We mould plastics, make small metal parts and assemble circuit boards on our own lines for several toy brands. They now ask us for a foldable camera quadcopter for beginners, sold ready to fly.

1. Volume: 100,000 a year.
2. Factory cost: 20 US dollars at most, without handset and carton.
3. It folds by hand, with its blades on, into a case pocket of 145 x 120 x 55 mm. Open, with the rotors turning, it is no wider than 340 mm.
4. Flying mass is 180 g at most. Full lift is at least 1.5 times the weight.
5. It hovers for 0.19 h (about 11 minutes), drawing 20 W from a 3.7 V pack.
6. The open arms stay put at full power, yet fold with no more than 2 N at the motor.
7. A 720p camera streams to a phone. The pilot tilts it in flight from straight ahead to straight down. Parked on a flat floor, it must not touch the floor at any tilt.
8. It senses a white wall 1 m ahead.
9. The battery changes without tools and cannot go in upside down. It stays in against a pull of 25 N unless released. It charges from the 5 V, 0.5 A micro-USB lead that we already pack.
10. One key on the craft cuts power to the rotors, whatever the software does.
11. The customer can replace a single blade with the small cross-head screwdriver in the box.
12. It flies indoors and in calm, dry air. Rain need not be survived.
13. It works with our present 2.4 GHz handset.

The designer's answer:

## Eleven minutes sets the rotor

Hovering at 20 W for 0.19 h takes 3.8 Wh. A 3.7 V, 1,300 mAh pouch cell holds 4.8 Wh, so a flight uses 79% of it. The cell weighs 29 g, and I design for 140 g in the air.

For a given weight, ideal hover power falls in proportion to rotor diameter. With 120 mm rotors I estimate 20 W at 7,500 rpm. Rotors of 80 mm would need about 20 x 120/80 = 30 W, and the same energy would last under 8 minutes. So the rotors are 120 mm.

At 10,000 rpm I expect about 70 g of lift from each rotor, 280 g in all. At 7,500 rpm that becomes 280 x 0.75² = 158 g, so the 20 W also covers some growth in mass, which the pieces, at about 159 g in all, use up.

## Folding four long arms into one pocket

Each rotor stands 75 mm from its hinge. If the arms of one side folded beside each other at one level, each side would grow by a motor seat, 20.8 mm. The folded craft would be about 146 mm wide against 120 allowed. If they folded end to end, each would have half of 145 mm. Less the seat and the hinge eye, that leaves 57 mm from hinge to rotor, and the discs would reach well over the body.

So the arms fold at two levels. The front arms' undersides lie 28.9 mm above the floor and the rear ones' 8.9 mm. The rear blades, whose tops are at about 25 mm, pass under the front arms. Folded, the craft is about 129 x 105 x 45 mm.

The 20 mm step also separates the rotors. Front and rear discs of one side clear each other by less than 1 mm in plan. The price is a long front leg, so the rear arms must fold first and open last.

## Turning the blades without gears

A geared brushed motor would add a gear pair at each corner, and brushes that wear. I use an open outrunner with the blades directly on its bell.

- Need: about 3.6 N mm hovering and 6.3 at 10,000 rpm, by estimate.
- Motor: 4.3 N mm steady and 7 peak, so full speed is for short bursts.
- Voltage: at 4,000 rpm per volt, 10,000 rpm takes 2.5 V of back-EMF, which leaves 1.2 V of the nominal 3.7 for losses.

The stator is 14 mm across with nine teeth. Two flanged bearings, 2 x 5 x 2.5 mm, sit in a turned aluminium base. Lift pulls the shaft upward, and an E-clip and shim under the base take it. The bell is die-cast aluminium, because spokes and windows come free in the die. A turned steel ring pressed onto it carries the magnets' flux. Dry use allows the open windows, which cool the winding.

Each blade hangs on its own M1.6 screw with a 2.5 mm shoulder. The shoulder seats on the bell and leaves 0.2 mm of end play. The blade swings freely, spinning pulls it straight, and one screw releases it. Front and rear use the same blades, so two hands need only two mouldings.

A need is missed here, besides the hover: nothing yet keeps these blades off a beginner's fingers or face. The craft must not be sold until each arm has a clip-on guard that comes off for folding. With all four on, it may weigh no more than the 158 g that 20 W lifts, and be no wider than 340 mm. Still to be worked out are a clip that holds in a knock, a hoop too stiff to be pushed into its own blades, and its way over or under the blades of the next rotor.

## Arms that stay open without a lock

Lift acts along the hinge axis, so it does not try to fold the arm. The motor's reaction does, with 7 N mm at most. A catch with a button would hold, but it adds pieces and a step for the user. Instead a stainless leaf, 0.25 x 6 mm, presses its nose on a notch in the eye. The notch lies 4° beyond the stop, so the arm is always drawn onto the stop. Each newton of leaf force gives about 5 N mm. Seated, the leaf presses with about 7 N. With play taken up in every direction I still expect 4 N, hence 20 N mm, nearly three times the reaction.

Folding should take about 75 N mm, which is 1 N at the motor.

The arms are moulded in glass-filled nylon as channels 8.2 mm wide, closed by covers that carry the leg or foot. The three motor leads run inside and leave through a hollow journal on the hinge axis, so folding only twists them.

## Three shells and two seams

The hinges sit at two levels, so the body splits at two levels, 15.6 and 28.8 mm above the floor. Each pair of eyes is trapped between two shells. All three shells are PC-ABS mouldings with walls of about 1.1 mm. At this volume moulds pay for themselves, and sockets, posts and screw bosses then cost no extra pieces. The features point along the mould's opening, and the deep ones carry draft.

## A camera that looks down, and a nose that looks ahead

The camera housing hangs between two cheeks under the nose. A 2 g servo turns it directly through 90°. A housing of 3 g with its weight 7 mm off the axis would need 0.2 N mm, against the servo's steady 5. The corner of the bezel swings 11.1 mm from an axis 15.6 mm up, which leaves 4.5 mm to the floor.

For the wall I use an infrared sender and a 38 kHz receiver behind separate windows. A rib between them rises to 0.3 mm under the roof, to keep the sender's light out of the receiver.

## A pack that stays in until it is pressed

The pack slides in from the tail. A tongue under its floor carries two barbs that catch 0.9 mm deep behind hooks on the belly. At 25 N each hook takes 12.5 N, 1.0 mm from its root. With a section 1.3 mm wide and 2 mm deep, that is about 15 MPa. The pull also twists the 2.1 x 2 mm neck by which the hook hangs, with 12.5 x 2.05 = 26 N mm, or about 15 MPa of shear. If the pack is pulled askew, one hook may take nearly all the load, which doubles both. The thumb lifts the tongue and pulls its lip. A rib on the lid passes a groove in the tunnel's mouth one way up only. The cell has 1.8 mm above it to swell.

## Power, stop and leads

Hovering draws 20/3.7 = 5.4 A. Four motors at 3.2 A peak draw 12.8 A, within the 15 A contacts and the cell's 19.5 A. The flight board carries the radio, sensors and four motor bridges. The power key works an on/off controller that switches the main transistors, so no software stands between key and rotors.

The cost aim decides the motor connections: twelve leads are soldered to the board under beads of glue, which saves four plugs and sockets. The camera's servo, the video module and the nose board keep plugs or flex sockets.

## Building and repairing it

Each motor is finished and balanced, then screwed into its arm with the cover. The belly is filled upright with camera, video module, rear arms and leaves. The lower body, with its boards, is lowered on and screwed from below. The front arms go in, and the leads are soldered. The top shell lies crown down with its key and windows, the hull is set into it, and six screws go in through the belly. Blades and pack come last. The user can change blades and pack; a motor means opening the shell and soldering.

## Check against the brief

1. Volume: not shown yet. Every shaped piece suits mass production, but a year takes 400,000 motors and 800,000 blades; the moulds and machine hours for them have to be worked out.
2. Cost: not costed, so the 20 dollars are not shown; pieces, bought parts and assembly time, guards included, have to be priced before release. Soldered leads, two blade mouldings and motors built largely from our own parts serve it.
3. Size: met folded, at 129 x 105 x 45 mm with the guards off. Open, it is 305 mm wide without them, which leaves about 17 mm a side for a guard and its gap to the blades; the width over the guards is to be checked.
4. Mass: about 159 g without guards, by a sum of the pieces, against the 140 g that I design for. That leaves 21 g below 180 for all four guards; to be weighed with them on. Lift is 1.8 times the weight without them, or 280/180 = 1.56 times if guards bring it to the limit, to be tested.
5. Hover: missed with the guards on. At 159 g the craft leaves nothing for them within 158 g, so its pieces must be lightened by a little more than the guards weigh. If the guards bring the craft to 180 g, it takes about 20 x (180/158)^1.5 = 24 W, which misses the 20 W, and 0.19 h then uses 4.6 of the cell's 4.8 Wh. The shells and the arms with their covers weigh about 63 g together; how thin their walls can be, and still fill and hold, has to be worked out. Within 158 g the energy suffices if 20 W holds, to be tested with the guards on.
6. Arms: met by estimate with the leaf as drawn, 20 against 7 N mm and 1 N to fold; to be worked out again for a leaf that bends less, then tested.
7. Camera: 720p and 90° of tilt are met. A bought Wi-Fi video module sends the picture; the stream to the phone is to be tested. Floor clearance is 4.5 mm, and about 3 mm with the hinges' play taken up.
8. Wall at 1 m: to be tested, with the light that leaks over the rib.
9. Battery: tool-free change, one way up and micro-USB are met. The 25 N pull is not shown: with one hook loaded, its neck sees about 30 MPa of shear, roughly where PC-ABS yields, so the necks must be thickened and then tested.
10. Stop key: met.
11. Blade change: one cross-head screw each. The screws go in with thread lock, so whether the small screwdriver frees them is to be tested. Once undone, a screw has lost that lock and could let its blade fly off, so each spare blade is packed with a new screw, coated ready for use, and the leaflet says to throw the old one away.
12. Dry use: met; the motors are unsealed.
13. Handset: the 2.4 GHz radio is provided; pairing is to be tested. Whether the handset has a control free for the camera's tilt still has to be asked.

Some weak spots stay open. The moulded hinges keep 0.2 mm of play, which lets a rotor rise or droop by about 1.4 mm. The leaf reaches about 890 MPa as it crosses the eye's rim, about 70% of the strength of full-hard strip but 92% of the 965 MPa at which it yields. Only 0.1 mm more bend would pass that, so the leaf's bend must be reduced, and its holding force worked out again. Any leakage from the cell through the unplugged charger must be measured on the first packs. The model still lacks the blade guards, and its pieces have not yet been lightened.



design.py (build123d, millimetres) builds the pieces and their assembly, and ends with product, the parts list, where each made piece names the folder of its shop programs. Its other words: bodies: what moves as one, the first standing still; joins: how the copies of a body hold; joints: a tree, each at 0 in the pose drawn; after: joints that move first; holds_by: the pair that keeps a setting, or hand, or load; stops: copies that meet at the end of a range; followers: pushed along until they touch; cables: drawn only; order: each copy with the way it comes from, and how far; show: about six seconds of the product at work; comes_out: pulls right out; in_place: wound, tied or threaded where it sits; limbs: a latch, tab or flap that bends as part of its piece; yearly: how many are made in a year; spec: the ratings, loads, sizes and flows of such a product; drives: what moves each axis; tools: tool points with their payload; balances: it walks, flies, swims or balances. Part 1 of 3:

FILE: design.py
"""Folding camera quadcopter with four brushless rotors. The nose points to -x, the right side is +y."""
import functools
import math

from build123d import *


# Walls, drafts and clearances of the mouldings
WALL = 1.1
RIB = 1.0
DRAFT = 1.0
FINE_DRAFT = 0.6
PLAY = 0.2
SNUG = 0.1  # a side, round what is only located
LEAD_IN = 0.3

# Tapping screws: thread, length, head, pilot hole, boss, clearance hole, well for the head
SHELL_SCREW = dict(d=1.7, long=5, head=3.2, high=1.4, pilot=1.3, boss=3.8, clear=1.9, well=3.6)
SMALL_SCREW = dict(d=1.4, long=4, head=2.7, high=1.15, pilot=1.1, boss=3.2, clear=1.6, well=3.0)

# Levels of the body
BELLY_Z = 7.7
FLOOR_Z = BELLY_Z + WALL
LOW_SEAM = 15.6
DECK_Z = 27.0
UNDER_DECK = DECK_Z - WALL
SEAM = 28.8

# Outline of the top shell: an arc across the nose, then the corners of the right side
NOSE_X, NOSE_R, NOSE_HALF = -73.3, 60, 16.2
NOSE_CENTRE = NOSE_X + NOSE_R
SHOULDER = [(NOSE_CENTRE - math.sqrt(NOSE_R**2 - NOSE_HALF**2), NOSE_HALF), (-58, 26.1), (-42, 27.5), (-19, 28.1)]
WAIST = [(-11.2, 19.5), (15.8, 18)]
HAUNCH = [(24.3, 26.6), (39.2, 24.3), (47.2, 13.2)]
PLAN = SHOULDER + WAIST + HAUNCH
TAIL_X = HAUNCH[-1][0]
CORNER_R = 0.7
SKIRT_DRAFT = 2.0
EDGE_R = 1.1

# Sections of the roof: x, crown, edge of the spine (y, z), foot of its bevel (y, z), height at ROOF_HALF
ROOF = [(-76, 35.6, 9.5, 35.2, 14, 34.1, 30.5), (-60, 40.8, 12, 40.1, 17.5, 38, 33.9), (-42, 43.4, 13.5, 42.5, 19.6, 40.8, 37.3), (-22, 44.2, 14, 43.2, 20.4, 41, 37.6),
        (-2, 43.9, 14, 42.9, 20.2, 39, 35.5), (18, 42.6, 13.6, 41.7, 19.4, 37.5, 34), (35, 40.3, 11.8, 39.6, 18, 35.8, 32.5), (50, 37.2, 9.5, 36.7, 15.5, 33.6, 30.5)]
ROOF_HALF = 31
OVER_ROOF = 45  # clear of the crown
ROOF_WALL = 1.2
SPINE_SIDE = [(16.6, 18.1), (31, 16.7), (46.8, 13)]  # where the rear wings step down from the spine
WING_Z, WING_Y, WING_SLOPE = 34, 15, 13
WING_EDGE_Z, WING_BEVEL = 30.7, 40

# Camera bay, cheeks and flanks of the lower body
BAY_X, BAY_HALF = -49, 7.1
CHEEK = [(BAY_X, BAY_HALF), (-61.7, BAY_HALF), (-61.7, 21.6), (-52.5, 21.6), (-49.5, WAIST[0][1])]
TUB = CHEEK + WAIST + HAUNCH
TUB_LEAN = (SEAM - LOW_SEAM) * math.tan(math.radians(FINE_DRAFT))
CHIN_BAND, CHIN_ANGLE = 0.8, 40
BILGE_HIGH, BILGE_ANGLE = 2.0, 30
TUNNEL_HALF, TUNNEL_FRONT, TUNNEL_TOP = 13.5, -18, 24.7
GUIDE_Y = 4
MOUTH_LEAD = (1.0, 0.9, 0.4)  # of the battery tunnel: long, rise of its roof, drop of its floor
FLEX_WAY = (4.2, 13.6, 24.6)  # window in the bay's back wall for the camera's flex: half width, z from, z to
BAFFLE = (-71.7, -66.0, 0.3)  # between the infrared sender and receiver: x from, x to, gap under the roof
TOP_SCREWS = [(-45, 15.5, 33.9), (-23, 10.4, 35.6), (42, 9.5, 31.3)]  # x, y, level at which well and boss meet
BELLY_SCREWS = [(-38, 13.5), (40.3, 16.4)]
WEB_SIZE, WEB_ANGLE = (3.1, 2.8), 36  # ties a rear boss to the wall
UPPER_KEYS = [(0, 0.6), (1, 0.4), (4, 0.2), (4, 0.8), (6, 0.1)]  # side of PLAN, share of its length
LOWER_KEYS = [(4, 0.4), (5, 0.2), (5, 0.8)]  # side of TUB, share of its length
KEY_HIGH, KEY_DEEP = 1.2, 2.8
DECK_VENTS = dict(at=(9, 0), d=4.5, pitch=(9, 17.5), count=(4, 2))
BELLY_VENTS = dict(at=(8, 0), size=(12, 1.4), pitch=(4, 1), count=(7, 1))
BAY_VENTS = dict(at=(-44.5, -5), size=(5, 1.2), pitch=(3, 1), count=(2, 1))
LEAD_HOLE, LEAD_HOLE_D = (-33, 4.5), 6.5

# What carries the hinges in the shells
FRONT_PAD = [(-40, 16.4), (-40, 27), (-19.5, 27.5), (-13, 21), (-13, 16.4)]  # fills the tray under a front eye
REAR_PAD = [(22, 12.6), (22, 22.2), (24.8, 25.1), (38.4, 23), (45.7, 12.8), (45.7, 5.5), (38, 5.5), (38, 12.6)]  # thickens the floor under a rear eye and over a catch of the pack
PAD_HIGH, SEAT_COLLAR = 1.5, 6.3  # the collar keeps a wall round the stub's seat, where the pad's bevel runs past it
FRONT_STOP, REAR_STOP = (-43.2, -41.6, 18.7, 28), (2.6, 9, -0.2, 1.6)  # ribs behind the wall ends on which the open arms bear
STRUT = 1.8
HINGE_STRUTS = [((-31, 20), (-31, 7)), ((-27.2, 19), (-23.3, 11)), ((-31, 9.8), (-24, 9.8)), ((-31, 21), (-44, 16)),
                ((-31, 24), (-42, 24)), ((-26, 24), (-15, 24))]  # tie a front socket to the screw bosses, the stop and the skirt
LEAD_WAY, LEAD_HEADING = (8, 3.2), -22  # slots a front socket for the motor leads
FORK_HIGH = 4.2  # holds those leads in line with the slot while the shell is closed

# Arms: the eye is the origin, the shank runs along x, ARM_OFFSET to one side
ARM_LONG, ARM_OFFSET, ARM_HALF = 74.5, 6, 4.1
ARM_HIGH, ROOT_HIGH, ARM_WALL, ARM_BEVEL = 8.4, 6.6, 1.2, 0.8
SPLIT = WALL  # between arm and cover
EYE_R, EYE_ROOM, EYE_TOP, SPIGOT_HIGH, END_PLAY = 5.4, 3.4, 1.8, 1.0, 0.1
JOURNAL_D, JOURNAL_BORE, STUB_D, STUB_BORE = 6, 3.6, 4.4, 2  # a hollow journal on the arm and a stub under its cover
MOUTH_R = 0.5  # rounds the journal's bore where the leads leave it
ROOT_WAY, ROOT_WAY_HIGH, ROOT_BEND, ROOT_END, ROOT_FLARE = 3.1, 4.0, 10.5, 19, 3  # the narrow lead way through the root
FOLD_SPARE = 2
KNEE_ANGLE, KNEE_R, FLARE_ANGLE, FLARE_R, NECK_R = 25, 4, 42, 10, 6
STEP_X, STEP_SKEW, STEP_RUN = 15.2, 18, 1.4
SEAT_R, SEAT_BORE, SEAT_HIGH, SEAT_RAMP = 10.4, 18.4, 6.7, (9.5, 6)
SEAT_Z = SPLIT + WALL
LEAD_WINDOW, HOOD_R = dict(wide=3.4, high=3.4, inner=6.2), 6.9  # a hood over it keeps the leads off the bell
DIMPLE_X, DIMPLE_D, DIMPLE_DEEP = 12.6, 1.1, 0.6
ARM_SCREWS, CUP_HIGH = [28, 57], 2.2
COVER_KEYS, COVER_BEVEL = [42, 62], 10
PLINTH_Z, PLINTH_R, CLIP_ROOM = -0.9, (7.2, 8.2), (5.2, 0.9)  # under the motor's screw heads
LEG_D, LEG_TAPER = 6.4, 2
FRONT = dict(pivot=(-28.4, 21.5), z=SEAM + END_PLAY, heading=117, fold=113, hand=1, journal=1.5, stub=1.7, socket=10, gap=0.03)
REAR = dict(pivot=(30.4, 21), z=FLOOR_Z + END_PLAY, heading=77, fold=100.9, hand=-1, journal=5.5, stub=2.2, socket=8.4, gap=0.08)

# Detent: a steel leaf beside each eye lies on two posts, and its nose presses on the flank of a notch
LEAF_THICK, LEAF_HIGH, LEAF_BEND_R, LEAF_ANGLE, LEAF_FLANK = 0.25, 6, 1.15, 45, 0.4
LEAF_SPANS, LEAF_LAP, LEAF_SLOT = (5.8, 14), 1.0, 1.1  # from the nose to each post, beyond it, and the post's pocket
LEAF_PRELOAD, LEAF_LIFT = 0.6, 0.5  # bent so far when seated, of which the hinge's play takes 0.1; and so much further on the rim
NOTCH_ANGLE, OVER_CENTRE = 110, 4  # a notch lies so many degrees beyond the stop
LEAF_NOSE_R = LEAF_BEND_R + LEAF_THICK
LEAF_RISE = (LEAF_BEND_R + LEAF_NOSE_R) * (1 - math.cos(math.radians(LEAF_ANGLE))) + LEAF_FLANK * math.sin(math.radians(LEAF_ANGLE))
LEAF_BACK = EYE_R - LEAF_LIFT + LEAF_RISE + LEAF_THICK  # from the hinge's axis

# Motor: z = 0 is the underside of its base
BELL_D, BELL_TOP, BELL_EDGE_R = 17.5, 9.4, 0.6
BELL_PLATE, BELL_SHOULDER, BEAM_Z, BELL_HUB_D, CAST_DRAFT = 1.2, 7.9, 7.3, 4, 3
RING_BORE, RING_RIM, RING_GRIP = 15.9, 2.8, 0.03  # the steel ring that carries the magnets' flux
WINDOW_R, SPOKES, WINDOW_CORNER = (2.6, 7.1), (1.6, 3.8), 0.8
BLADE_PITCH_R, BLADE_THREAD, THREAD_PITCH, THREAD_MOUTH = 5, 1.6, 0.35, 1.9
BASE_D, BASE_THICK, TUBE_D, TUBE_TOP, LEDGE_D = 13.2, 2.0, 6.6, 6.3, 7.4
LEAD_NOTCH, LEAD_NOTCH_R = 3, 5.4  # in the base's flange: wide, and the centre of its end
MOTOR_PCD, MOTOR_THREAD, MOTOR_SCREW_LONG, MOTOR_CLEAR = 10, 1.6, 5, 1.8
BEARING = dict(bore=2, d=5, wide=2.5, flange=6.2, lip=0.6, inner=3.0, outer=4.2)  # MF52ZZ
SHAFT_D, SHAFT_END, SHAFT_CHAMFER, BORE_CHAMFER = 2.0, -2.2, 0.2, 0.15
SHAFT_SEAT, BEARING_SEAT = 1.98, 4.99  # the shaft is pressed in flush with the bell's top
GROOVE_D, GROOVE_WIDE, CLIP_THICK, CLIP_D = 1.5, 0.5, 0.4, 4.0  # DIN 6799 size 1.5
SHIM_D, SHIM_THICK, ROTOR_FLOAT = 3.2, 0.2, 0.2  # the float lies between shim and clip
SHIM_Z = -BEARING["lip"] - SHIM_THICK
CLIP_Z = SHIM_Z - ROTOR_FLOAT - CLIP_THICK
HUB_Z = TUBE_TOP + BEARING["lip"]
STATOR_D, STACK_Z, STACK_HIGH, COIL_OVER, TEETH = 14, 3.2, 3.0, 0.8, 9
MAGNET_BORE, MAGNET_Z, MAGNET_HIGH = 14.4, 2.9, 3.6
SPIGOT_END = MAGNET_Z + MAGNET_HIGH  # the magnet ring stops on it
GLUE = 0.04

# Blade sections: x, leading edge y, trailing edge y, their heights, thickness
BLADE = [(1, 2.5, -2.5, 1.2, 1.2, 1.9), (7, 4.6, -5.1, 2.5, 0.8, 1.55), (13, 6.1, -7.4, 3.8, 0.6, 1.35), (19, 6.3, -8.4, 4.3, 0.6, 1.25), (25, 6.1, -8.6, 4.35, 0.7, 1.2),
         (31, 5.8, -8.3, 4.25, 1.0, 1.15), (37, 5.2, -7.5, 4.1, 1.35, 1.1), (43, 4.5, -6.5, 3.85, 1.75, 1.0), (49, 3.6, -4.9, 3.55, 2.15, 0.95), (55, 2.4, -2.6, 3.2, 2.5, 0.9)]
BLADE_CAMBER = 0.04  # as a share of the chord
AEROFOIL = [(0.02, 0.4), (0.08, 0.72), (0.18, 0.93), (0.32, 1)]  # the round nose: share of the chord, share of the thickness
BLADE_WALL, BLADE_WEDGE, BLADE_EDGE = 0.8, 1.0, 0.25  # the back thins to the least wall that fills, and a wedge takes that down to the trailing edge
HUB_D, HUB_HIGH, HUB_BORE, HUB_LIFT = 6.2, 2.4, 2.7, 0.1
BLADE_SWING = (-126, 129.5)  # from straight, until it touches the other blade
STOW_SPLAY = 15
SCREW_HEAD_D, SCREW_HEAD_HIGH, SHOULDER_D, SHOULDER_LONG, SCREW_TIP = 4.2, 1.2, 2.5, 2.6, 2.0
RECESS_SPAN, RECESS_WIDE, RECESS_DEEP = 2.2, 0.55, 1.0

# Each corner: name, end, side, angle of the line through its blade screws, heading of each blade
CORNERS = [("front right", FRONT, 1, -2, (49, -64)), ("front left", FRONT, -1, -35, (-110, 193)),
           ("rear right", REAR, 1, -9, (-8, -79)), ("rear left", REAR, -1, -59, (-38, 30))]

# Camera and tilt servo
TILT_AT, TILT_RANGE = (-57, 0, LOW_SEAM), 90
BARREL_R, BARREL_HALF, SNOUT_LONG, SNOUT_HALF, HOUSING_WALL = 6.8, 6.8, 9.5, 5.5, 1.05
TRUNNION_D, TRUNNION_END, TRUNNION_BORE = 5.2, 8.35, 3.0
LENS_D, BEZEL_D, BEZEL_HIGH = 6, 8.4, 0.8
SENSOR_SIDE, SENSOR_X, HOLDER_RIB = 8, (-5.4, -3.2), 1.25
PEGS, PEG_D, PEG_LONG, PEG_BOSS = [(3.5, 3.6), (3.5, -3.6)], 1.2, 1.5, 3.4
SERVO_SIZE, SERVO_Y, SPLINE_D, SPLINE_FLATS, SPLINE_LONG = (6.2, 11.5, 13.4), 8.5, 3.0, 2.4, 1.7
SPLINE_GRIP, SADDLES, SADDLE_HIGH = 0.06, (13, 18), 6  # the output is tight in its socket; ribs cradle the case at these y
FLEX_SLOT, FLEX_THICK = (6.6, 1.2), 0.15  # in the barrel's seam, for a flat lead 6 wide
SERVO_FOOT = LOW_SEAM - SERVO_SIZE[0] / 2

# Boards and modules
BOARD_AT, BOARD_SIZE, BOARD_HOLES, BOARD_CORNER = (8.5, 0, 29.5), (55, 28, 1.0), (48, 21), 2
BOARD_TOP = BOARD_AT[2] + BOARD_SIZE[2]
PHASE_PADS, PHASE_PAD_Y, PHASE_PITCH = {"front": -7.6, "rear": 24.6}, 12.3, 3.5
SUPPLY_PAD = (-14, 2.5)
SOCKET_AT, SOCKET_SIZE, PLUG_SIZE, PLUG_OUT = (2.5, 11.2), (6, 2.9, 4.25), (5, 1.9, 4.8), 1.6  # JST SH, 4 poles
ANTENNA_PAD, BAROMETER_AT, FOAM_SIZE, FOAM_R = (34.6, -7), (14, -9.5), (6, 6, 4), 1
FOAM_Z = BOARD_TOP + 0.65  # it bears 0.3 on the barometer's lid
SWITCH_SIZE, PLUNGER_D, PLUNGER_OUT, KEY_TRAVEL = (2.8, 4.2, 1.4), 1.6, 0.5, 0.25
PROP_D, PLUG_GRIP = 2.2, 0.02
RELIEF_SIZE, RELIEF_Y, LEAD_Z, PHASE_D = (10.2, 2.6, 2), 12.7, 0.55, 0.8
NOSE_BOARD_X, NOSE_BOARD_SIZE, NOSE_BOARD_CORNER = -65.0, (28, 7, 0.8), 0.5
VIDEO_AT, VIDEO_SIZE, VIDEO_HOLES = (-38.3, 0, 13.0), (17.5, 19, 1.0), [(-6.2, 7), (6.2, -7)]
FLOW_SIDE, FLOW_HIGH, FLOW_LENS = 6, 3.2, 3.4

# Windows and key in the top shell
KEY_X, KEY_SIZE = 9, (10, 4)
KEY_STOP, KEY_PLAY, KEY_STEM = 40.6, 0.3, 2.2
STATUS_X, STATUS_D, STATUS_FOOT = 17, 2.0, 32.0
LAMP_ANGLE, LAMP_WIDE, SENSOR_ANGLE, SENSOR_WIDE, PANE_HIGH, PANE_LAP = 11.5, 4.6, 4.5, 4.2, 3.4, 0.9

# Battery pack
PACK_FRONT, PACK_HALF, PACK_Z, PACK_RIM, PACK_WALL, PACK_CORNER = -22.2, 13.2, FLOOR_Z + PLAY, 23.4, 1.1, 2
CAP_THICK, CAP_TOP = 1.7, 27.0
CASE_LEAD, LID_LEAD = (1.5, 0.6), (0.5, 0.2)  # the nose's chamfers: long, high
POLARITY_RIB, POLARITY_HIGH, POLARITY_PLAY = (-18, -6, 8.4, 9.6), 1.1, 0.5  # on the lid, so that the pack enters one way up only
CELL_SIZE, CELL_X, CELL_Z = (52, 23.5, 11.5), 20.6, PACK_Z + PACK_WALL  # 1.8 is free above it, for swelling
LATCH_FOOT, LATCH_ROOT, LATCH_TIP, LATCH_HALF, LATCH_Z, LATCH_ANGLE = 22.5, 25, 52, 4.5, 5.3, 4.2  # the tongue hangs under the closed floor, which is its stop
LATCH_GAP, LATCH_TAPER = 1.3, 0.6  # at its root; floor and tongue each slope away by this angle
BARB_X, BARB_HALF, BARB_RAMP, CATCH_DEEP, PACK_PLAY = (39.8, 43.4), 6.1, 0.8, 0.9, 0.25  # a barb on each side of the tongue
CATCH_LONG, CATCH_THICK, CATCH_ROOT, LATCH_PLAY = 2, 1.3, 2.1, 0.4  # the root is the width beside the slot by which a catch hangs on its pad
GRIP_RIBS, GRIP_RIB, PULL_LIP = (41, 44, 47), 0.5, (1.4, 2.3)  # the thumb presses on the ribs, and draws the pack by the lip
PACK_BOARD_AT, PACK_BOARD_SIZE, PACK_BOARD_CORNER, PACK_SCREW = (-13.4, 0, 17.4), (14.8, 23.6, 1.0), 1, (-11, -8.8)
PACK_BOARD_TOP = PACK_BOARD_AT[2] + PACK_BOARD_SIZE[2]
USB_X, USB_MOUTH = -13.4, (8.4, 3.2)  # micro-USB B receptacle
TAB_SIZE, TAB_Y, SENSE_TAB_WIDE, SENSE_TAB_Y = (4.5, 3, 0.2), 2.5, 1.2, -5.3
CHARGE_LAMP, CHARGE_LAMP_D = (-7.6, -8), 1.8
CONTACT_SIZE, BLADE_SIZE, BLADE_Y = (6.5, 10, 4.8), (4.5, 0.6, 2.8), 2.5
HOLDER_X, HOLDER_EAR = (-27.2, -22.5), (1.2, 12.8)
LID_VENTS = dict(at=(22, 0), size=(13, 1.6), pitch=(7, 1), count=(5, 1))

LOW = (Align.CENTER, Align.CENTER, Align.MIN)


def tan(degrees):
    return math.tan(math.radians(degrees))


def polar(radius, degrees):
    return radius * math.cos(math.radians(degrees)), radius * math.sin(math.radians(degrees))


def both_sides(spots):
    return [(x, side * y, *rest) for x, y, *rest in spots for side in (1, -1)]


def level(z):
    return Plane.XY.offset(z)


def drafted(sketch, z0, z1, angle=FINE_DRAFT):
    """The sketch extruded from z0 up or down to z1, narrowing by its draft."""
    base = Plane((0, 0, z0), z_dir=(0, 0, math.copysign(1, z1 - z0)))
    with BuildPart() as prism:
        extrude(sketch.moved(Pos(0, 0, z0)), amount=abs(z1 - z0), dir=base.z_dir)
    solids = [s.draft([f for f in s.faces() if abs(f.normal_at().Z) < 0.5], base, angle) for s in prism.solids()]
    return Part() + solids


def pin(at, d, z0, z1, lead=0.0):
    """A drafted post or core pin from z0 to its tip at z1, where it is d across."""
    way, root = math.copysign(1, z1 - z0), d / 2 + abs(z1 - z0) * tan(FINE_DRAFT)
    tip = [(d / 2, z1 - way * lead), (d / 2 - lead, z1)] if lead else [(d / 2, z1)]
    with BuildPart() as post:
        with BuildSketch(Plane.XZ):
            Polygon((0, z0), (root, z0), *tip, (0, z1), align=None)
        revolve(axis=Axis.Z)
    return post.part.moved(Pos(at[0], at[1]))


def patch(*boxes):
    """A sketch of rectangles, each given as x0, x1, y0, y1."""
    with BuildSketch() as sketch:
        for x0, x1, y0, y1 in boxes:
            with Locations(((x0 + x1) / 2, (y0 + y1) / 2)):
                Rectangle(abs(x1 - x0), abs(y1 - y0))
    return sketch.sketch


def cross(span, wide):
    return patch((-span / 2, span / 2, -wide / 2, wide / 2), (-wide / 2, wide / 2, -span / 2, span / 2))


def paired(x0, x1, y0, y1):
    return patch((x0, x1, y0, y1), (x0, x1, -y1, -y0))


def mirrored(corners):
    with BuildSketch() as sketch:
        Polygon(*corners, align=None)
        mirror(about=Plane.XZ)
    return sketch.sketch


def side_profile(corners, y0, y1):
    """A prism from y0 to y1, with these corners in x and z."""
    with BuildPart() as prism:
        with BuildSketch(Plane.XZ.offset(-y0)):
            Polygon(*corners, align=None)
        extrude(amount=y1 - y0, dir=(0, 1, 0))
    return prism.part


def grille(at, size, pitch, count):
    with BuildSketch() as sketch:
        with Locations(at), GridLocations(*pitch, *count):
            SlotOverall(*size, rotation=90)
    return sketch.sketch


def outline(corners, inset=0.0, corner_r=0.0, nose=False):
    """A symmetric outline through the corners of its right side."""
    left = [(x, -y) for x, y in corners]
    with BuildSketch() as sketch:
        with BuildLine():
            Polyline(*left, *corners[::-1])
            if nose:
                ThreePointArc(corners[0], (NOSE_X, 0), left[0])
            else:
                Line(corners[0], left[0])
        make_face()
        if inset:
            offset(amount=-inset, kind=Kind.INTERSECTION)
        if corner_r:
            fillet(sketch.vertices(), corner_r)
    return sketch.sketch


def seam_keys(corners, spots, inset):
    """Ribs square to the wall, which locate the shell on the other side of a seam."""
    with BuildSketch() as sketch:
        for k, share in spots:
            a, b = Vector(corners[k]), Vector(corners[k + 1])
            with Locations(Location(a + (b - a) * share, math.degrees(math.atan2(b.Y - a.Y, b.X - a.X)))):
                with Locations((0, -(inset + KEY_DEEP) / 2)):
                    Rectangle(RIB + 0.1, KEY_DEEP - inset)
        mirror(about=Plane.XZ)
    return sketch.sketch


# Arms

def arm_place(end, side):
    return Location((end["pivot"][0], side * end["pivot"][1], end["z"]), side * end["heading"])


def dog_leg(eye_r, half):
    """Where the root's two flanks leave the eye, and where they meet the shank."""
    heel, toe = polar(eye_r, 90 + KNEE_ANGLE), polar(eye_r, FLARE_ANGLE - 90)
    knee = (heel[0] + (ARM_OFFSET + half - heel[1]) / tan(KNEE_ANGLE), ARM_OFFSET + half)
    flare = (toe[0] + (ARM_OFFSET - half - toe[1]) / tan(FLARE_ANGLE), ARM_OFFSET - half)
    return heel, knee, toe, flare


@functools.cache
def arm_plan():
    """Eye, dog-leg, shank and motor seat."""
    heel, knee, toe, flare = dog_leg(EYE_R, ARM_HALF)
    with BuildSketch() as sketch:
        with BuildLine():
            Polyline(toe, flare, (ARM_LONG, flare[1]), (ARM_LONG, knee[1]), knee, heel)
            ThreePointArc(heel, (-EYE_R, 0), toe)
        make_face()
        fillet(sketch.vertices().sort_by_distance(knee)[0], KNEE_R)
        fillet(sketch.vertices().sort_by_distance(flare)[0], FLARE_R)
        with Locations((ARM_LONG, ARM_OFFSET)):
            Circle(SEAT_R)
        fillet(sketch.vertices().filter_by_position(Axis.X, ARM_LONG - SEAT_R, ARM_LONG - 1), NECK_R)
    return sketch.sketch


def root_step():
    """What is cut off above the root, up to the slanted step onto the shank."""
    rise = ARM_HIGH - ROOT_HIGH
    with BuildPart() as cutter:
        with BuildSketch(Plane.XZ):
            Polygon((-30, 0), (0, 0), (2 * STEP_RUN, 2 * rise), (-30, 2 * rise), align=None)
        extrude(amount=25, both=True)
    return cutter.part.moved(Location((STEP_X, ARM_OFFSET, ROOT_HIGH), STEP_SKEW))


@functools.cache
def arm_room():
    """The lead channel, open below: narrow between the root's thick walls, wide in the shank, with a window into the motor seat."""
    window = patch((ARM_LONG - SEAT_R - 2, ARM_LONG - LEAD_WINDOW["inner"], ARM_OFFSET - LEAD_WINDOW["wide"] / 2, ARM_OFFSET + LEAD_WINDOW["wide"] / 2))
    wide, bend = ARM_HALF - ARM_WALL, (ROOT_BEND, ARM_OFFSET)
    flank = [(ROOT_END, ROOT_WAY / 2), (ROOT_END + ROOT_FLARE, wide), (ARM_LONG - SEAT_R, wide)]
    with BuildSketch() as shank:
        Polygon(*[(x, ARM_OFFSET - y) for x, y in flank], *[(x, ARM_OFFSET + y) for x, y in flank[::-1]], align=None)
    with BuildSketch() as root:
        for a, b in ((Vector(0, 0), Vector(bend)), (Vector(bend), Vector(ROOT_END + ROOT_FLARE, ARM_OFFSET))):
            SlotCenterPoint((a + b) / 2, b, ROOT_WAY)
    with BuildPart() as room:
        add(drafted(shank.sketch, SPLIT, ARM_HIGH - ARM_WALL, DRAFT))
        add(drafted(root.sketch, SPLIT, ROOT_WAY_HIGH, DRAFT))
        add(pin((0, 0), 2 * EYE_ROOM - 0.08, SPLIT, ROOT_HIGH - EYE_TOP))
        add(drafted(window, SPLIT, LEAD_WINDOW["high"], DRAFT))
    return room.part


def notch():
    """A vee in the +x side of an eye, so deep that one flank meets the seated leaf's nose when that lies OVER_CENTRE off its middle."""
    half, nose = math.radians(NOTCH_ANGLE / 2), polar(EYE_R - LEAF_LIFT + LEAF_NOSE_R, OVER_CENTRE)
    apex = nose[0] - (LEAF_NOSE_R + nose[1] * math.cos(half)) / math.sin(half)
    wide = (EYE_R + PLAY - apex) * math.tan(half)
    with BuildSketch() as sketch:
        Polygon((apex, 0), (EYE_R + PLAY, -wide), (EYE_R + PLAY, wide), align=None)
        fillet(sketch.vertices().sort_by(Axis.X)[0], LEAF_NOSE_R)
    return sketch.sketch


def notches(end):
    """One draws the arm onto its open stop, the other against the body."""
    first = end["hand"] * (270 - end["heading"])
    return Sketch() + [notch().rotate(Axis.Z, first + turn) for turn in (-OVER_CENTRE, end["fold"] + OVER_CENTRE)]


def motor_screws():
    return [polar(MOTOR_PCD / 2, turn) for turn in (0, 120, 240)]


def arm_pilots():
    return [pin((x, ARM_OFFSET), SMALL_SCREW["pilot"], CUP_HIGH, ARM_HIGH - ARM_WALL) for x in ARM_SCREWS]


@functools.cache
def plain_arm():
    seat = (ARM_LONG, ARM_OFFSET)
    with BuildPart() as arm:
        add(drafted(arm_plan(), SPLIT, ARM_HIGH, DRAFT))
        chamfer(arm.edges().group_by(Axis.Z)[-1], ARM_BEVEL)
        add(root_step(), mode=Mode.SUBTRACT)
        # The shank's top sweeps down into the rim of the motor seat
        with BuildSketch(Plane.XZ):
            Polygon((ARM_LONG - SEAT_RAMP[0] - 0.2, ARM_HIGH + 0.1), (ARM_LONG - SEAT_RAMP[1], SEAT_HIGH), (ARM_LONG + 15, SEAT_HIGH), (ARM_LONG + 15, ARM_HIGH + 0.1), align=None)
        extrude(amount=20, both=True, mode=Mode.SUBTRACT)
        add(pin(seat, SEAT_BORE, ARM_HIGH + 1, SEAT_Z), mode=Mode.SUBTRACT)
        half = LEAD_WINDOW["wide"] / 2 + WALL
        add(drafted(patch((ARM_LONG - SEAT_R + 0.6, ARM_LONG - HOOD_R, ARM_OFFSET - half, ARM_OFFSET + half)), SEAT_Z, LEAD_WINDOW["high"] + RIB, DRAFT))
        add(arm_room(), mode=Mode.SUBTRACT)
        for x in ARM_SCREWS:
            add(pin((x, ARM_OFFSET), SMALL_SCREW["boss"], ARM_HIGH - ARM_WALL, CUP_HIGH))
        with Locations((DIMPLE_X, ARM_OFFSET, ROOT_HIGH)):
            Hole(DIMPLE_D / 2, DIMPLE_DEEP)
        add(arm_pilots(), mode=Mode.SUBTRACT)
        with Locations((*seat, SEAT_Z)):
            Hole((BEARING["flange"] + PLAY) / 2, WALL)
            with Locations(*motor_screws()):
                Hole(MOTOR_CLEAR / 2, WALL)
    return arm.part


def journal_bore(end):
    return pin((0, 0), JOURNAL_BORE, ROOT_HIGH - EYE_TOP, ROOT_HIGH + end["journal"] - MOUTH_R)


def make_arm(end, side):
    with BuildPart() as arm:
        add(plain_arm())
        add(pin((0, 0), JOURNAL_D, ROOT_HIGH, ROOT_HIGH + end["journal"], LEAD_IN))
        add(journal_bore(end), mode=Mode.SUBTRACT)
        with BuildSketch(Plane.XZ):
            with Locations((0, ROOT_HIGH + end["journal"] - MOUTH_R)):
                Rectangle(JOURNAL_BORE / 2 + MOUTH_R, MOUTH_R, align=Align.MIN)
                with Locations((JOURNAL_BORE / 2 + MOUTH_R, 0)):
                    Circle(MOUTH_R, mode=Mode.SUBTRACT)
        revolve(axis=Axis.Z, mode=Mode.SUBTRACT)
        add(drafted(notches(end), SPLIT, ARM_HIGH, -FINE_DRAFT), mode=Mode.SUBTRACT)
    return arm.part if side * end["hand"] > 0 else arm.part.mirror(Plane.XZ)


def leg_plan(inset=0.0):
    with BuildSketch() as sketch:
        with Locations((ARM_LONG, ARM_OFFSET)):
            Circle(LEG_D / 2 - inset)
    return sketch.sketch


def cover_room(end):
    """The room for the motor's clip, and the hollows of the leg and the stub."""
    with BuildPart() as room:
        add(pin((0, 0), STUB_BORE, SPLIT + SPIGOT_HIGH, WALL - end["stub"]))
        add(pin((ARM_LONG, ARM_OFFSET), CLIP_ROOM[0], SPLIT, SPLIT - CLIP_ROOM[1]))
        add(drafted(leg_plan(WALL), SPLIT, WALL - end["z"], LEG_TAPER))
    return room.part


def make_arm_cover(end, side):
    """The underside of an arm, with a leg at the front and a foot at the rear. The motor's three screws stand round the leg and clamp it to the seat"""
    with BuildPart() as cover:
        add(drafted(arm_plan(), SPLIT, 0, COVER_BEVEL))
        with Locations((ARM_LONG, ARM_OFFSET, PLINTH_Z)):
            Cone(*PLINTH_R, -PLINTH_Z, align=LOW)
        add(drafted(leg_plan(), PLINTH_Z, -end["z"], LEG_TAPER))
        fillet(cover.edges().group_by(Axis.Z)[0], 0.6)
        add(pin((0, 0), STUB_D, 0, -end["stub"], LEAD_IN))
        # A spigot in the eye and two keys in the channel locate it
        with BuildSketch(level(SPLIT)):
            Circle(EYE_ROOM - SNUG)
            with Locations(*[(x, ARM_OFFSET) for x in COVER_KEYS]):
                Rectangle(RIB, 2 * (ARM_HALF - ARM_WALL - SNUG))
        extrude(amount=SPIGOT_HIGH)
        add(cover_room(end), mode=Mode.SUBTRACT)
        for x in ARM_SCREWS:
            add(pin((x, ARM_OFFSET), SMALL_SCREW["well"] + 2 * RIB, SPLIT, CUP_HIGH))
        with Locations(*[Location((x, ARM_OFFSET, 0), (180, 0, 0)) for x in ARM_SCREWS]):
            CounterBoreHole(SMALL_SCREW["clear"] / 2, SMALL_SCREW["well"] / 2, CUP_HIGH - RIB, CUP_HIGH)
        with Locations((ARM_LONG, ARM_OFFSET, SPLIT)), Locations(*motor_screws()):
            Hole(MOTOR_CLEAR / 2, SPLIT - PLINTH_Z)
        extrude(notches(end), amount=SPLIT, dir=(0, 0, 1), mode=Mode.SUBTRACT)
        if side * end["hand"] < 0:
            mirror(about=Plane.XZ, mode=Mode.REPLACE)
    return cover.part


def make_front_arm_right():
    return make_arm(FRONT, 1)


def make_front_arm_left():
    return make_arm(FRONT, -1)


def make_rear_arm_right():
    return make_arm(REAR, 1)


def make_rear_arm_left():
    return make_arm(REAR, -1)


def make_front_arm_cover_right():
    return make_arm_cover(FRONT, 1)


def make_front_arm_cover_left():
    return make_arm_cover(FRONT, -1)


def make_rear_arm_cover_right():
    return make_arm_cover(REAR, 1)


def make_rear_arm_cover_left():
    return make_arm_cover(REAR, -1)


@functools.cache
def arm_sweep(rear, side):
    """All that an arm's root passes over. Open, it bears on the wall's end; folded, the root is free and the motor seat lies against the body."""
    end, reach = REAR if rear else FRONT, 22
    heel, knee, toe, flare = dog_leg(EYE_R + end["gap"], ARM_HALF + end["gap"])
    folded = [Vector(p).rotate(Axis.Z, -end["fold"] - FOLD_SPARE) for p in (toe, flare, (reach, flare[1]))]
    with BuildSketch() as sketch:
        with BuildLine():
            Polyline(*folded, polar(2 * reach, 10 - end["fold"] / 2), (reach, knee[1]), knee, heel)
            RadiusArc(heel, folded[0], -EYE_R - end["gap"])
        make_face()
        fillet(sketch.vertices().sort_by_distance(knee)[0], KNEE_R)
        fillet(sketch.vertices().sort_by_distance(folded[1])[0], FLARE_R)
    own = sketch.sketch if side * end["hand"] > 0 else sketch.sketch.mirror(Plane.XZ)
    return own.moved(Pos(0, 0, -end["z"]) * arm_place(end, side))


def rear_stop(side):
    """A rib along the flank of the open arm."""
    heel = dog_leg(EYE_R + REAR["gap"], ARM_HALF + REAR["gap"])[0]
    rib = patch(REAR_STOP).moved(Location(heel, KNEE_ANGLE))
    own = rib if side * REAR["hand"] > 0 else rib.mirror(Plane.XZ)
    return own.moved(Pos(0, 0, -REAR["z"]) * arm_place(REAR, side))


def stub_seats(end):
    """Blind in the deck, and through the belly's pads."""
    foot = DECK_Z if end is FRONT else BELLY_Z - PAD_HIGH
    return [pin(spot, STUB_D + PLAY, end["z"] - END_PLAY, foot) for spot in both_sides([end["pivot"]])]


def make_detent_spring():
    """The leaf as it sits: its back is y = 0, its nose points to +y, and its long leg lies along +x. Free, its legs stand further back"""
    root_r = LEAF_BEND_R + LEAF_THICK / 2
    foot = (LEAF_RISE + root_r * (1 / math.cos(math.radians(LEAF_ANGLE)) - 1)) / tan(LEAF_ANGLE)
    with BuildPart() as leaf:
        with BuildSketch(level(-LEAF_HIGH / 2)):
            with BuildLine():
                FilletPolyline((-LEAF_SPANS[0] - LEAF_LAP, LEAF_THICK / 2), (-foot, LEAF_THICK / 2), (0, LEAF_THICK / 2 + foot * tan(LEAF_ANGLE)),
                               (foot, LEAF_THICK / 2), (LEAF_SPANS[1] + LEAF_LAP, LEAF_THICK / 2), radius=root_r)
            trace(line_width=LEAF_THICK)
        extrude(amount=LEAF_HIGH)
    return leaf.part


def leaf_place(end, side):
    """Its nose toward the eye, and its long leg toward the waist."""
    origin = (end["pivot"][0], side * (end["pivot"][1] - LEAF_BACK), end["z"] - END_PLAY + LEAF_HIGH / 2)
    return Location(Plane(origin, x_dir=(end["hand"], 0, 0), z_dir=(0, 0, side * end["hand"])))


def leaf_ends(end, long, y0, y1, spans=(-LEAF_SPANS[0], LEAF_SPANS[1])):
    """Rectangles that run outward from where the leaves are propped; y0 and y1 count from a leaf's back."""
    x, y = end["pivot"][0], end["pivot"][1] - LEAF_BACK
    return Sketch() + [paired(x + end["hand"] * span, x + end["hand"] * (span + math.copysign(long, span)), y + y0, y + y1) for span in spans]


def leaf_posts(end, foot):
    return drafted(leaf_ends(end, LEAF_LAP + SNUG + WALL + 0.1, -WALL - 0.05, LEAF_SLOT + WALL + 0.05), foot, end["z"] - END_PLAY + LEAF_HIGH)


def leaf_pockets(end):
    floor = end["z"] - END_PLAY
    return drafted(leaf_ends(end, LEAF_LAP + SNUG, 0, LEAF_SLOT), floor, floor + LEAF_HIGH, -FINE_DRAFT)


# Body shells

def roof_section(x, crown, y1, z1, y2, z2, z3):
    with BuildSketch(Plane.YZ.offset(x)) as sketch:
        with BuildLine():
            ThreePointArc((y1, z1), (0, crown), (-y1, z1))
            Polyline((-y1, z1), (-y2, z2), (-ROOF_HALF, z3), (-ROOF_HALF, LOW_SEAM), (ROOF_HALF, LOW_SEAM), (ROOF_HALF, z3), (y2, z2), (y1, z1))
        make_face()
    return sketch.sketch


@functools.cache
def roof(drop=0.0):
    """All that lies under the crowned spine, its bevels and the front shoulders."""
    with BuildPart() as body:
        loft([roof_section(*row) for row in ROOF])
    return body.part.moved(Pos(0, 0, -drop))


def wing_cut(inside=0.0):
    """What is taken off above the right rear wing."""
    side = [(x, y - inside) for x, y in SPINE_SIDE]
    with BuildSketch() as sketch:
        with BuildLine():
            ThreePointArc(*side)
            Polyline(side[-1], (55, side[-1][1]), (55, 35), (side[0][0] - 2 - inside, 35), (side[0][0] - 2 - inside, side[0][1] + 2), side[0])
        make_face()
        offset(amount=0.8, kind=Kind.INTERSECTION)
    rim = [Vector(x, y, WING_EDGE_Z) for x, y in [WAIST[1]] + HAUNCH]
    with BuildPart() as wing:
        Box(140, 90, 2 * WING_Z + 10)
        split(bisect_by=Plane((0, WING_Y, WING_Z), z_dir=(0, tan(WING_SLOPE), 1)).offset(-inside), keep=Keep.BOTTOM)
        for a, b in zip(rim, rim[1:]):
            outward = Vector(0, 0, 1).cross(b - a).normalized()
            split(bisect_by=Plane(a, z_dir=outward * tan(WING_BEVEL) + Vector(0, 0, 1)).offset(-inside), keep=Keep.BOTTOM)
    with BuildPart() as cutter:
        add(drafted(sketch.sketch, WING_Z + 12, SEAM - 1, 4))
        add(wing.part, mode=Mode.SUBTRACT)
    return cutter.part


@functools.cache
def canopy(inside=0.0):
    """The top shell's outer body, or the room that lies so far inside it."""
    with BuildPart() as body:
        add(drafted(outline(PLAN, inside, nose=True), SEAM, SEAM + 17, SKIRT_DRAFT))
        add(roof(inside * ROOF_WALL / WALL), mode=Mode.INTERSECT)
        if not inside:
            skirt = body.faces().filter_by(lambda f: abs(f.normal_at().Z) < 0.3).edges()
            fillet([e for e in body.faces().filter_by(lambda f: f.normal_at().Z > 0.5).edges() if e in skirt], EDGE_R)
        add([wing_cut(inside), wing_cut(inside).mirror(Plane.XZ)], mode=Mode.SUBTRACT)
    return body.part


def pane_place(angle):
    return Location((NOSE_CENTRE, 0, SEAM), angle)


def key_plan(grow=0.0):
    with BuildSketch() as sketch:
        with Locations((KEY_X, 0)):
            SlotOverall(KEY_SIZE[0] + 2 * grow, KEY_SIZE[1] + 2 * grow)
    return sketch.sketch


PANES = [(way * angle, wide) for angle, wide in ((SENSOR_ANGLE, SENSOR_WIDE), (LAMP_ANGLE, LAMP_WIDE)) for way in (1, -1)]


def pane_notch(angle, wide):
    return drafted(patch((-NOSE_R - 3, -NOSE_R + 3, -wide / 2, wide / 2)), 0, PANE_HIGH, DRAFT).moved(pane_place(angle))


def front_notch(side):
    return drafted(arm_sweep(False, side), SEAM, FRONT["z"] + ROOT_HIGH + END_PLAY, DRAFT)


def roof_holes():
    """For the power key and the status lens."""
    return [drafted(key_plan(0.2), OVER_ROOF, KEY_STOP), pin((STATUS_X, 0), STATUS_D + SNUG, OVER_ROOF, KEY_STOP)]


def make_top_shell():
    hinge_top = FRONT["z"] + ROOT_HIGH + END_PLAY
    with BuildSketch() as struts:
        for a, b in HINGE_STRUTS:
            SlotCenterPoint((Vector(a) + Vector(b)) / 2, b, STRUT)
        with Locations(FRONT["pivot"]):
            Circle(FRONT["socket"] / 2)
        with Locations(Location(FRONT["pivot"], LEAD_HEADING)):
            Circle((JOURNAL_D + PLAY) / 2, mode=Mode.SUBTRACT)
            Rectangle(*LEAD_WAY, align=(Align.MIN, Align.CENTER), mode=Mode.SUBTRACT)
        mirror(about=Plane.XZ)
    with BuildPart() as fittings:
        # Sockets for the front arms with their struts, and the arms' stops
        add(drafted(struts.sketch, hinge_top, OVER_ROOF, -FINE_DRAFT))
        add(drafted(paired(*FRONT_STOP), OVER_ROOF - 3, SEAM))
        for x, y, z in both_sides(TOP_SCREWS):
            add(pin((x, y), SHELL_SCREW["boss"], OVER_ROOF, z))
        # Collars round the key and the status lens, and ribs that hold the nose board down
        with BuildSketch(level(KEY_STOP)):
            add(key_plan(RIB + 0.2))
            with Locations((STATUS_X - 0.5, 0)):
                SlotOverall(STATUS_D + 2 * RIB + 1, STATUS_D + 2 * RIB)
        extrude(amount=4)
        add(drafted(paired(NOSE_BOARD_X - 2, NOSE_BOARD_X + 1.5, 7, 7 + RIB + 0.15), OVER_ROOF - 4, DECK_Z + NOSE_BOARD_SIZE[1] + 0.1))
        # A post that carries the barometer's foam
        add(drafted(cross(FOAM_SIZE[0] - 0.6, RIB + 0.2).moved(Pos(BAROMETER_AT)), OVER_ROOF, FOAM_Z + FOAM_SIZE[2]))
        add(canopy(WALL / 2), mode=Mode.INTERSECT)
    with BuildPart() as shell:
        add(canopy())
        add(canopy(WALL), mode=Mode.SUBTRACT)
        add(fittings.part)
        add([front_notch(1), front_notch(-1), *[pane_notch(*pane) for pane in PANES]], mode=Mode.SUBTRACT)
        for x, y, z in both_sides(TOP_SCREWS):
            add(pin((x, y), SHELL_SCREW["pilot"], z, z + SHELL_SCREW["long"] + 0.8), mode=Mode.SUBTRACT)
        add(roof_holes(), mode=Mode.SUBTRACT)
    return shell.part


@functools.cache
def tub_room():
    return drafted(outline(TUB, TUB_LEAN + WALL), LOW_SEAM, UNDER_DECK)


def tunnel_mouth(z0, z1):
    return drafted(patch((TAIL_X - 4, TAIL_X + 4, -TUNNEL_HALF, TUNNEL_HALF)), z0, z1)


def trunnion_seats():
    with BuildPart() as seats:
        with Locations(TILT_AT):
            Cylinder((TRUNNION_D + PLAY) / 2, 2 * SERVO_Y, rotation=(90, 0, 0))
    return seats.part


def mouth_lead(z, rise):
    """The chamfer of the tunnel's roof or floor, which lies at z."""
    start = TAIL_X - TUB_LEAN - MOUTH_LEAD[0] - (0.6 if rise < 0 else 0)
    return side_profile([(start, z), (start + 3 * MOUTH_LEAD[0], z + 3 * rise), (start + 3 * MOUTH_LEAD[0], z)], 0.2 - TUNNEL_HALF, TUNNEL_HALF - 0.2)


def flex_way(z):
    return drafted(patch((BAY_X - 1, BAY_X + WALL + 1, -FLEX_WAY[0], FLEX_WAY[0])), LOW_SEAM, z)


def saddles(foot, bed, end):
    """Two ribs that stand on foot, and grip the servo's case from bed to end."""
    x, half = TILT_AT[0], SERVO_SIZE[0] / 2
    with BuildPart() as ribs:
        add(drafted(patch(*[(x - half - 0.8, x + half + 1.4, y - 0.6, y + 0.6) for y in SADDLES]), foot, end))
        add(drafted(patch((x - half, x + half, SERVO_Y, SERVO_Y + SERVO_SIZE[1])), bed, end, -FINE_DRAFT), mode=Mode.SUBTRACT)
    return ribs.part


def holder_plan(grow=0.0):
    """The contact holder seen from above: a block with an ear on each side."""
    return patch((HOLDER_X[0] - grow, HOLDER_X[1] + grow, -CONTACT_SIZE[1] / 2 - grow, CONTACT_SIZE[1] / 2 + grow),
                 (HOLDER_X[0] - grow, HOLDER_X[0] + HOLDER_EAR[0] + grow, -HOLDER_EAR[1] / 2 - grow, HOLDER_EAR[1] / 2 + grow))


def board_screws():
    return [(BOARD_AT[0] + i * BOARD_HOLES[0] / 2, j * BOARD_HOLES[1] / 2) for i in (-1, 1) for j in (1, -1)]


def tray_room(grow=0.0):
    return drafted(outline(PLAN, WALL - grow, nose=True), SEAM, DECK_Z, 25)


def deck_wells():
    """The heads of the top shell's screws go up these."""
    return [pin((x, y), SHELL_SCREW["well"], UNDER_DECK, z - WALL) for x, y, z in both_sides(TOP_SCREWS)]


def deck_bores():
    """Cored from above: the rear leads' holes, the tops of the belly's bosses, and the flight board's pilot holes."""
    return [*[pin(spot, JOURNAL_BORE, DECK_Z, UNDER_DECK) for spot in both_sides([REAR["pivot"]])],
            *[pin(spot, SHELL_SCREW["clear"], DECK_Z, LOW_SEAM + SHELL_SCREW["long"]) for spot in both_sides(BELLY_SCREWS)],
            *[pin(spot, SMALL_SCREW["pilot"], BOARD_AT[2], UNDER_DECK) for spot in board_screws()]]

def make_lower_body():
    """Chin, deck, battery tunnel and camera cheeks"""
    chin = SHOULDER + [(WAIST[0][0] + 5.2, WAIST[0][1] - 5.7)]
    with BuildPart() as body:
        add(drafted(outline(TUB, 0, CORNER_R), SEAM, LOW_SEAM))
        extrude(outline(chin, nose=True).moved(Pos(0, 0, SEAM - CHIN_BAND)), amount=CHIN_BAND, dir=(0, 0, 1))
        add(drafted(outline(chin, nose=True), SEAM - CHIN_BAND, UNDER_DECK, CHIN_ANGLE))
        add(tray_room(), mode=Mode.SUBTRACT)
        add(tub_room(), mode=Mode.SUBTRACT)
        # Under the deck: tunnel walls and guides, the pockets for contact holder and servo
        add(drafted(paired(TUNNEL_FRONT, TAIL_X - 1.8, TUNNEL_HALF - 0.11, TUNNEL_HALF + RIB + 0.11), UNDER_DECK, LOW_SEAM))
        add(tunnel_mouth(LOW_SEAM, TUNNEL_TOP), mode=Mode.SUBTRACT)
        add(drafted(paired(TUNNEL_FRONT, TAIL_X - 0.6, GUIDE_Y - RIB / 2, GUIDE_Y + RIB / 2), UNDER_DECK, TUNNEL_TOP))
        add(drafted(patch((HOLDER_X[0] - 1.3, HOLDER_X[0] + HOLDER_EAR[0] + 1.3, -HOLDER_EAR[1] / 2 - 1.3, HOLDER_EAR[1] / 2 + 1.3)), UNDER_DECK, PACK_BOARD_TOP))
        add(drafted(holder_plan(0.18), PACK_BOARD_TOP, UNDER_DECK), mode=Mode.SUBTRACT)
        add(saddles(UNDER_DECK, UNDER_DECK, UNDER_DECK - SADDLE_HIGH))
        add([trunnion_seats(), flex_way(FLEX_WAY[2]), mouth_lead(TUNNEL_TOP, MOUTH_LEAD[1])], mode=Mode.SUBTRACT)
        add(drafted(patch((TAIL_X - 3, TAIL_X + 3, POLARITY_RIB[2] - POLARITY_PLAY, POLARITY_RIB[3] + POLARITY_PLAY)), TUNNEL_TOP, UNDER_DECK), mode=Mode.SUBTRACT)
        # Rear hinges: sockets that join the outer wall, each tied to the tunnel by two ribs
        x, y = REAR["pivot"]
        for way in (1, -1):
            add(drafted(paired(x + way * 1.0, x + way * 2.2, TUNNEL_HALF + 0.5, y), UNDER_DECK, LOW_SEAM))
        add(drafted(paired(x - 3.6, x + 4, y, y + 3.5), UNDER_DECK, LOW_SEAM))
        for spot in both_sides([REAR["pivot"]]):
            add(pin(spot, REAR["socket"], UNDER_DECK, LOW_SEAM))
            add(pin(spot, JOURNAL_D + PLAY - 0.1, LOW_SEAM, UNDER_DECK), mode=Mode.SUBTRACT)
        # Front hinges: pads, seats, and the posts of the leaves, of which the rear ones end in a fork for the motor leads
        add(drafted(mirrored(FRONT_PAD), DECK_Z - 0.1, SEAM) & tray_room(0.3))
        add(stub_seats(FRONT), mode=Mode.SUBTRACT)
        add(leaf_posts(FRONT, DECK_Z))
        for y0, y1 in ((-WALL + 0.05, -0.07), (LEAF_SLOT + 0.07, LEAF_SLOT + WALL - 0.05)):
            prong = leaf_ends(FRONT, LEAF_LAP + WALL, y0, y1, [LEAF_SPANS[1] + SNUG])
            add(drafted(prong, SEAM + LEAF_HIGH, SEAM + LEAF_HIGH + FORK_HIGH))
        add(leaf_pockets(FRONT), mode=Mode.SUBTRACT)
        # Wells for the top shell's screws, bosses for the belly cover and the flight board, and a prop under its switch
        for x, y, z in both_sides(TOP_SCREWS):
            add(pin((x, y), SHELL_SCREW["well"] + 2 * RIB, DECK_Z, z))
            with Locations((x, y, z)):
                Hole(SHELL_SCREW["clear"] / 2, WALL)
        with BuildSketch(mode=Mode.PRIVATE) as webs:
            with Locations(Location(BELLY_SCREWS[1], WEB_ANGLE)):
                Rectangle(*WEB_SIZE, align=(Align.MIN, Align.CENTER))
            mirror(about=Plane.XZ)
        add(drafted(webs.sketch, UNDER_DECK, LOW_SEAM))
        for spot in both_sides(BELLY_SCREWS):
            add(pin(spot, SHELL_SCREW["boss"], UNDER_DECK, LOW_SEAM))
            add(pin(spot, SHELL_SCREW["pilot"], LOW_SEAM, LOW_SEAM + SHELL_SCREW["long"]), mode=Mode.SUBTRACT)
        for spot in board_screws():
            add(pin(spot, SMALL_SCREW["boss"], DECK_Z, BOARD_AT[2]))
        add(pin((KEY_X, 0), PROP_D, DECK_Z, BOARD_AT[2]))
        add(deck_wells() + deck_bores(), mode=Mode.SUBTRACT)
        # Slotted posts and a light baffle for the nose board, and keys for the top shell
        add(drafted(patch((*BAFFLE[:2], -0.6, 0.6)), DECK_Z, OVER_ROOF) & roof(ROOF_WALL + BAFFLE[2]))
        half, back = NOSE_BOARD_SIZE[0] / 2, NOSE_BOARD_X - NOSE_BOARD_SIZE[2]
        add(drafted(paired(back - 1.2, NOSE_BOARD_X + 1.2, half - 1, half + 1.2), DECK_Z, DECK_Z + 5))
        add(drafted(patch((back - 0.15, NOSE_BOARD_X + 0.15, -half - 0.15, half + 0.15)), DECK_Z + 5, DECK_Z), mode=Mode.SUBTRACT)
        add(drafted(seam_keys(PLAN, UPPER_KEYS, 1.0), DECK_Z, SEAM))
        add(drafted(seam_keys(PLAN, UPPER_KEYS, WALL + 0.15), SEAM, SEAM + KEY_HIGH, 3))
        # Air holes, and the ways of the supply and video leads
        with BuildSketch(level(UNDER_DECK)):
            with Locations(DECK_VENTS["at"]), GridLocations(*DECK_VENTS["pitch"], *DECK_VENTS["count"]):
                Circle(DECK_VENTS["d"] / 2)
            with Locations(LEAD_HOLE):
                Circle(LEAD_HOLE_D / 2)
            with Locations((sum(HOLDER_X) / 2, 0)):
                SlotCenterToCenter(2 * BLADE_Y, 2.6, rotation=90)
        extrude(amount=WALL, mode=Mode.SUBTRACT)
    return body.part


@functools.cache
def hull(inside=0.0):
    """The belly cover's outer body, or the room that lies so far inside it."""
    bilge = BELLY_Z + BILGE_HIGH + 0.3 * inside
    with BuildPart() as body:
        add(drafted(outline(TUB, TUB_LEAN + inside, 0 if inside else CORNER_R + 0.6), LOW_SEAM, BELLY_Z + inside))
        high = bilge - BELLY_Z - inside
        chamfer(body.edges().group_by(Axis.Z)[0], high * tan(BILGE_ANGLE), high, reference=body.faces().sort_by(Axis.Z)[0])
    return body.part


def rear_notch(side):
    return drafted(arm_sweep(True, side), LOW_SEAM, FLOOR_Z, 0.7)


def video_screws():
    return [(VIDEO_AT[0] + x, y) for x, y in VIDEO_HOLES]


def belly_wells():
    return [pin(spot, SHELL_SCREW["well"], BELLY_Z - PAD_HIGH, LOW_SEAM - WALL) for spot in both_sides(BELLY_SCREWS)]


def latch_way():
    """A slot in the floor, open at the tail, in which the pack's tongue runs."""
    return drafted(patch((LATCH_FOOT - LATCH_PLAY, TAIL_X + 2, -BARB_HALF - LATCH_PLAY, BARB_HALF + LATCH_PLAY)), FLOOR_Z, LATCH_Z + CATCH_DEEP)


def catch_ramp():
    x, top = BARB_X[1] + PACK_PLAY + CATCH_LONG, LATCH_Z + CATCH_DEEP
    return side_profile([(x - CATCH_LONG / 2, top), (x, top - MOUTH_LEAD[2]), (x, top)], -BARB_HALF - LATCH_PLAY + 0.05, BARB_HALF + LATCH_PLAY - 0.05)


def make_belly_cover():
    """The floor of the battery tunnel, the video bay and the rear hinges"""
    with BuildPart() as cover:
        add(hull())
        add(hull(WALL), mode=Mode.SUBTRACT)
        add(drafted(mirrored(REAR_PAD), BELLY_Z, BELLY_Z - PAD_HIGH, BILGE_ANGLE))
        add([pin(spot, SEAT_COLLAR, BELLY_Z, BELLY_Z - PAD_HIGH) for spot in both_sides([REAR["pivot"]])])
        add([drafted(rear_stop(side), BELLY_Z + 0.5, LOW_SEAM) & hull(WALL / 2) for side in (1, -1)])
        add([rear_notch(1), rear_notch(-1), tunnel_mouth(LOW_SEAM, FLOOR_Z)], mode=Mode.SUBTRACT)
        add([trunnion_seats(), flex_way(FLEX_WAY[1]), mouth_lead(FLOOR_Z, -MOUTH_LEAD[2])], mode=Mode.SUBTRACT)
        # Two catches for the pack's barbs hang beside the slot
        x, top = BARB_X[1] + PACK_PLAY, LATCH_Z + CATCH_DEEP
        add(drafted(paired(x, x + CATCH_LONG, LATCH_HALF + LATCH_PLAY, BARB_HALF + LATCH_PLAY + CATCH_ROOT), BELLY_Z, top - CATCH_THICK))
        add(latch_way(), mode=Mode.SUBTRACT)
        add(catch_ramp(), mode=Mode.SUBTRACT)
        # Rear hinges: seats, and the posts of the leaves
        add(stub_seats(REAR), mode=Mode.SUBTRACT)
        add(leaf_posts(REAR, FLOOR_Z))
        for spot in both_sides(BELLY_SCREWS):
            add(pin(spot, SHELL_SCREW["well"] + 2 * RIB, FLOOR_Z, LOW_SEAM))
            with Locations((*spot, LOW_SEAM)):
                Hole(SHELL_SCREW["clear"] / 2, WALL)
        add([*belly_wells(), leaf_pockets(REAR)], mode=Mode.SUBTRACT)
        # Rails beside the pack, a prop under the contact holder, the servo's saddles, and keys for the lower body
        add(drafted(paired(TUNNEL_FRONT, 12.5, TUNNEL_HALF, TUNNEL_HALF + RIB), FLOOR_Z, FLOOR_Z + 2.5))
        x = sum(HOLDER_X) / 2
        add(drafted(patch((x - 0.6, x + 0.6, -4, 4), (x - 2, x + 2, -0.6, 0.6)), FLOOR_Z, PACK_BOARD_TOP - 0.15))
        add(saddles(FLOOR_Z, SERVO_FOOT, LOW_SEAM))
        add(drafted(seam_keys(TUB, LOWER_KEYS, 1.0), FLOOR_Z, LOW_SEAM))
        add(drafted(seam_keys(TUB, LOWER_KEYS, TUB_LEAN + WALL + 0.1), LOW_SEAM, LOW_SEAM + KEY_HIGH, 3))
        # Bosses for the video module, and the pocket of the downward camera
        for spot in video_screws():
            add(pin(spot, SMALL_SCREW["boss"], FLOOR_Z, VIDEO_AT[2]))
            add(pin(spot, SMALL_SCREW["pilot"], VIDEO_AT[2], FLOOR_Z), mode=Mode.SUBTRACT)
        with BuildSketch(level(FLOOR_Z)):
            with Locations(VIDEO_AT[:2]):
                Rectangle(FLOW_SIDE + PLAY + 2 * RIB, FLOW_SIDE + PLAY + 2 * RIB)
                Rectangle(FLOW_SIDE + PLAY, FLOW_SIDE + PLAY, mode=Mode.SUBTRACT)
        extrude(amount=1.8)
        # Lens hole, vents, and the ways to the top shell's screws
        with BuildSketch(level(BELLY_Z - PAD_HIGH)):
            with Locations(VIDEO_AT[:2]):
                Circle(FLOW_LENS / 2 + PLAY)
            add([grille(**BELLY_VENTS), grille(**BAY_VENTS)])
            with Locations(*[spot[:2] for spot in both_sides(TOP_SCREWS)]):
                Circle(SHELL_SCREW["well"] / 2)
        extrude(amount=PAD_HIGH + WALL, mode=Mode.SUBTRACT)
    return cover.part


def make_pane(wide):
    """A window of the nose, with a flange behind the skirt"""
    with BuildPart() as pane:
        for out, deep, half, high in ((0, WALL + 0.5, wide / 2 - SNUG, PANE_HIGH - SNUG), (WALL + 0.03, RIB + 0.3, wide / 2 + PANE_LAP, PANE_HIGH + PANE_LAP)):
            with BuildSketch(mode=Mode.PRIVATE) as band:
                Circle(NOSE_R - out)
                Circle(NOSE_R - out - deep, mode=Mode.SUBTRACT)
                add(patch((-NOSE_R - 1, 0, -half, half)), mode=Mode.INTERSECT)
            add(drafted(band.sketch, 0, high, SKIRT_DRAFT))
    return pane.part


def make_lamp_lens():
    return make_pane(LAMP_WIDE)


def make_infrared_window():
    return make_pane(SENSOR_WIDE)


def key_pockets():
    return [pin((KEY_X + way * 3, 0), 1.9, KEY_STOP - KEY_PLAY - RIB, KEY_STOP + 1.4) for way in (1, -1)]
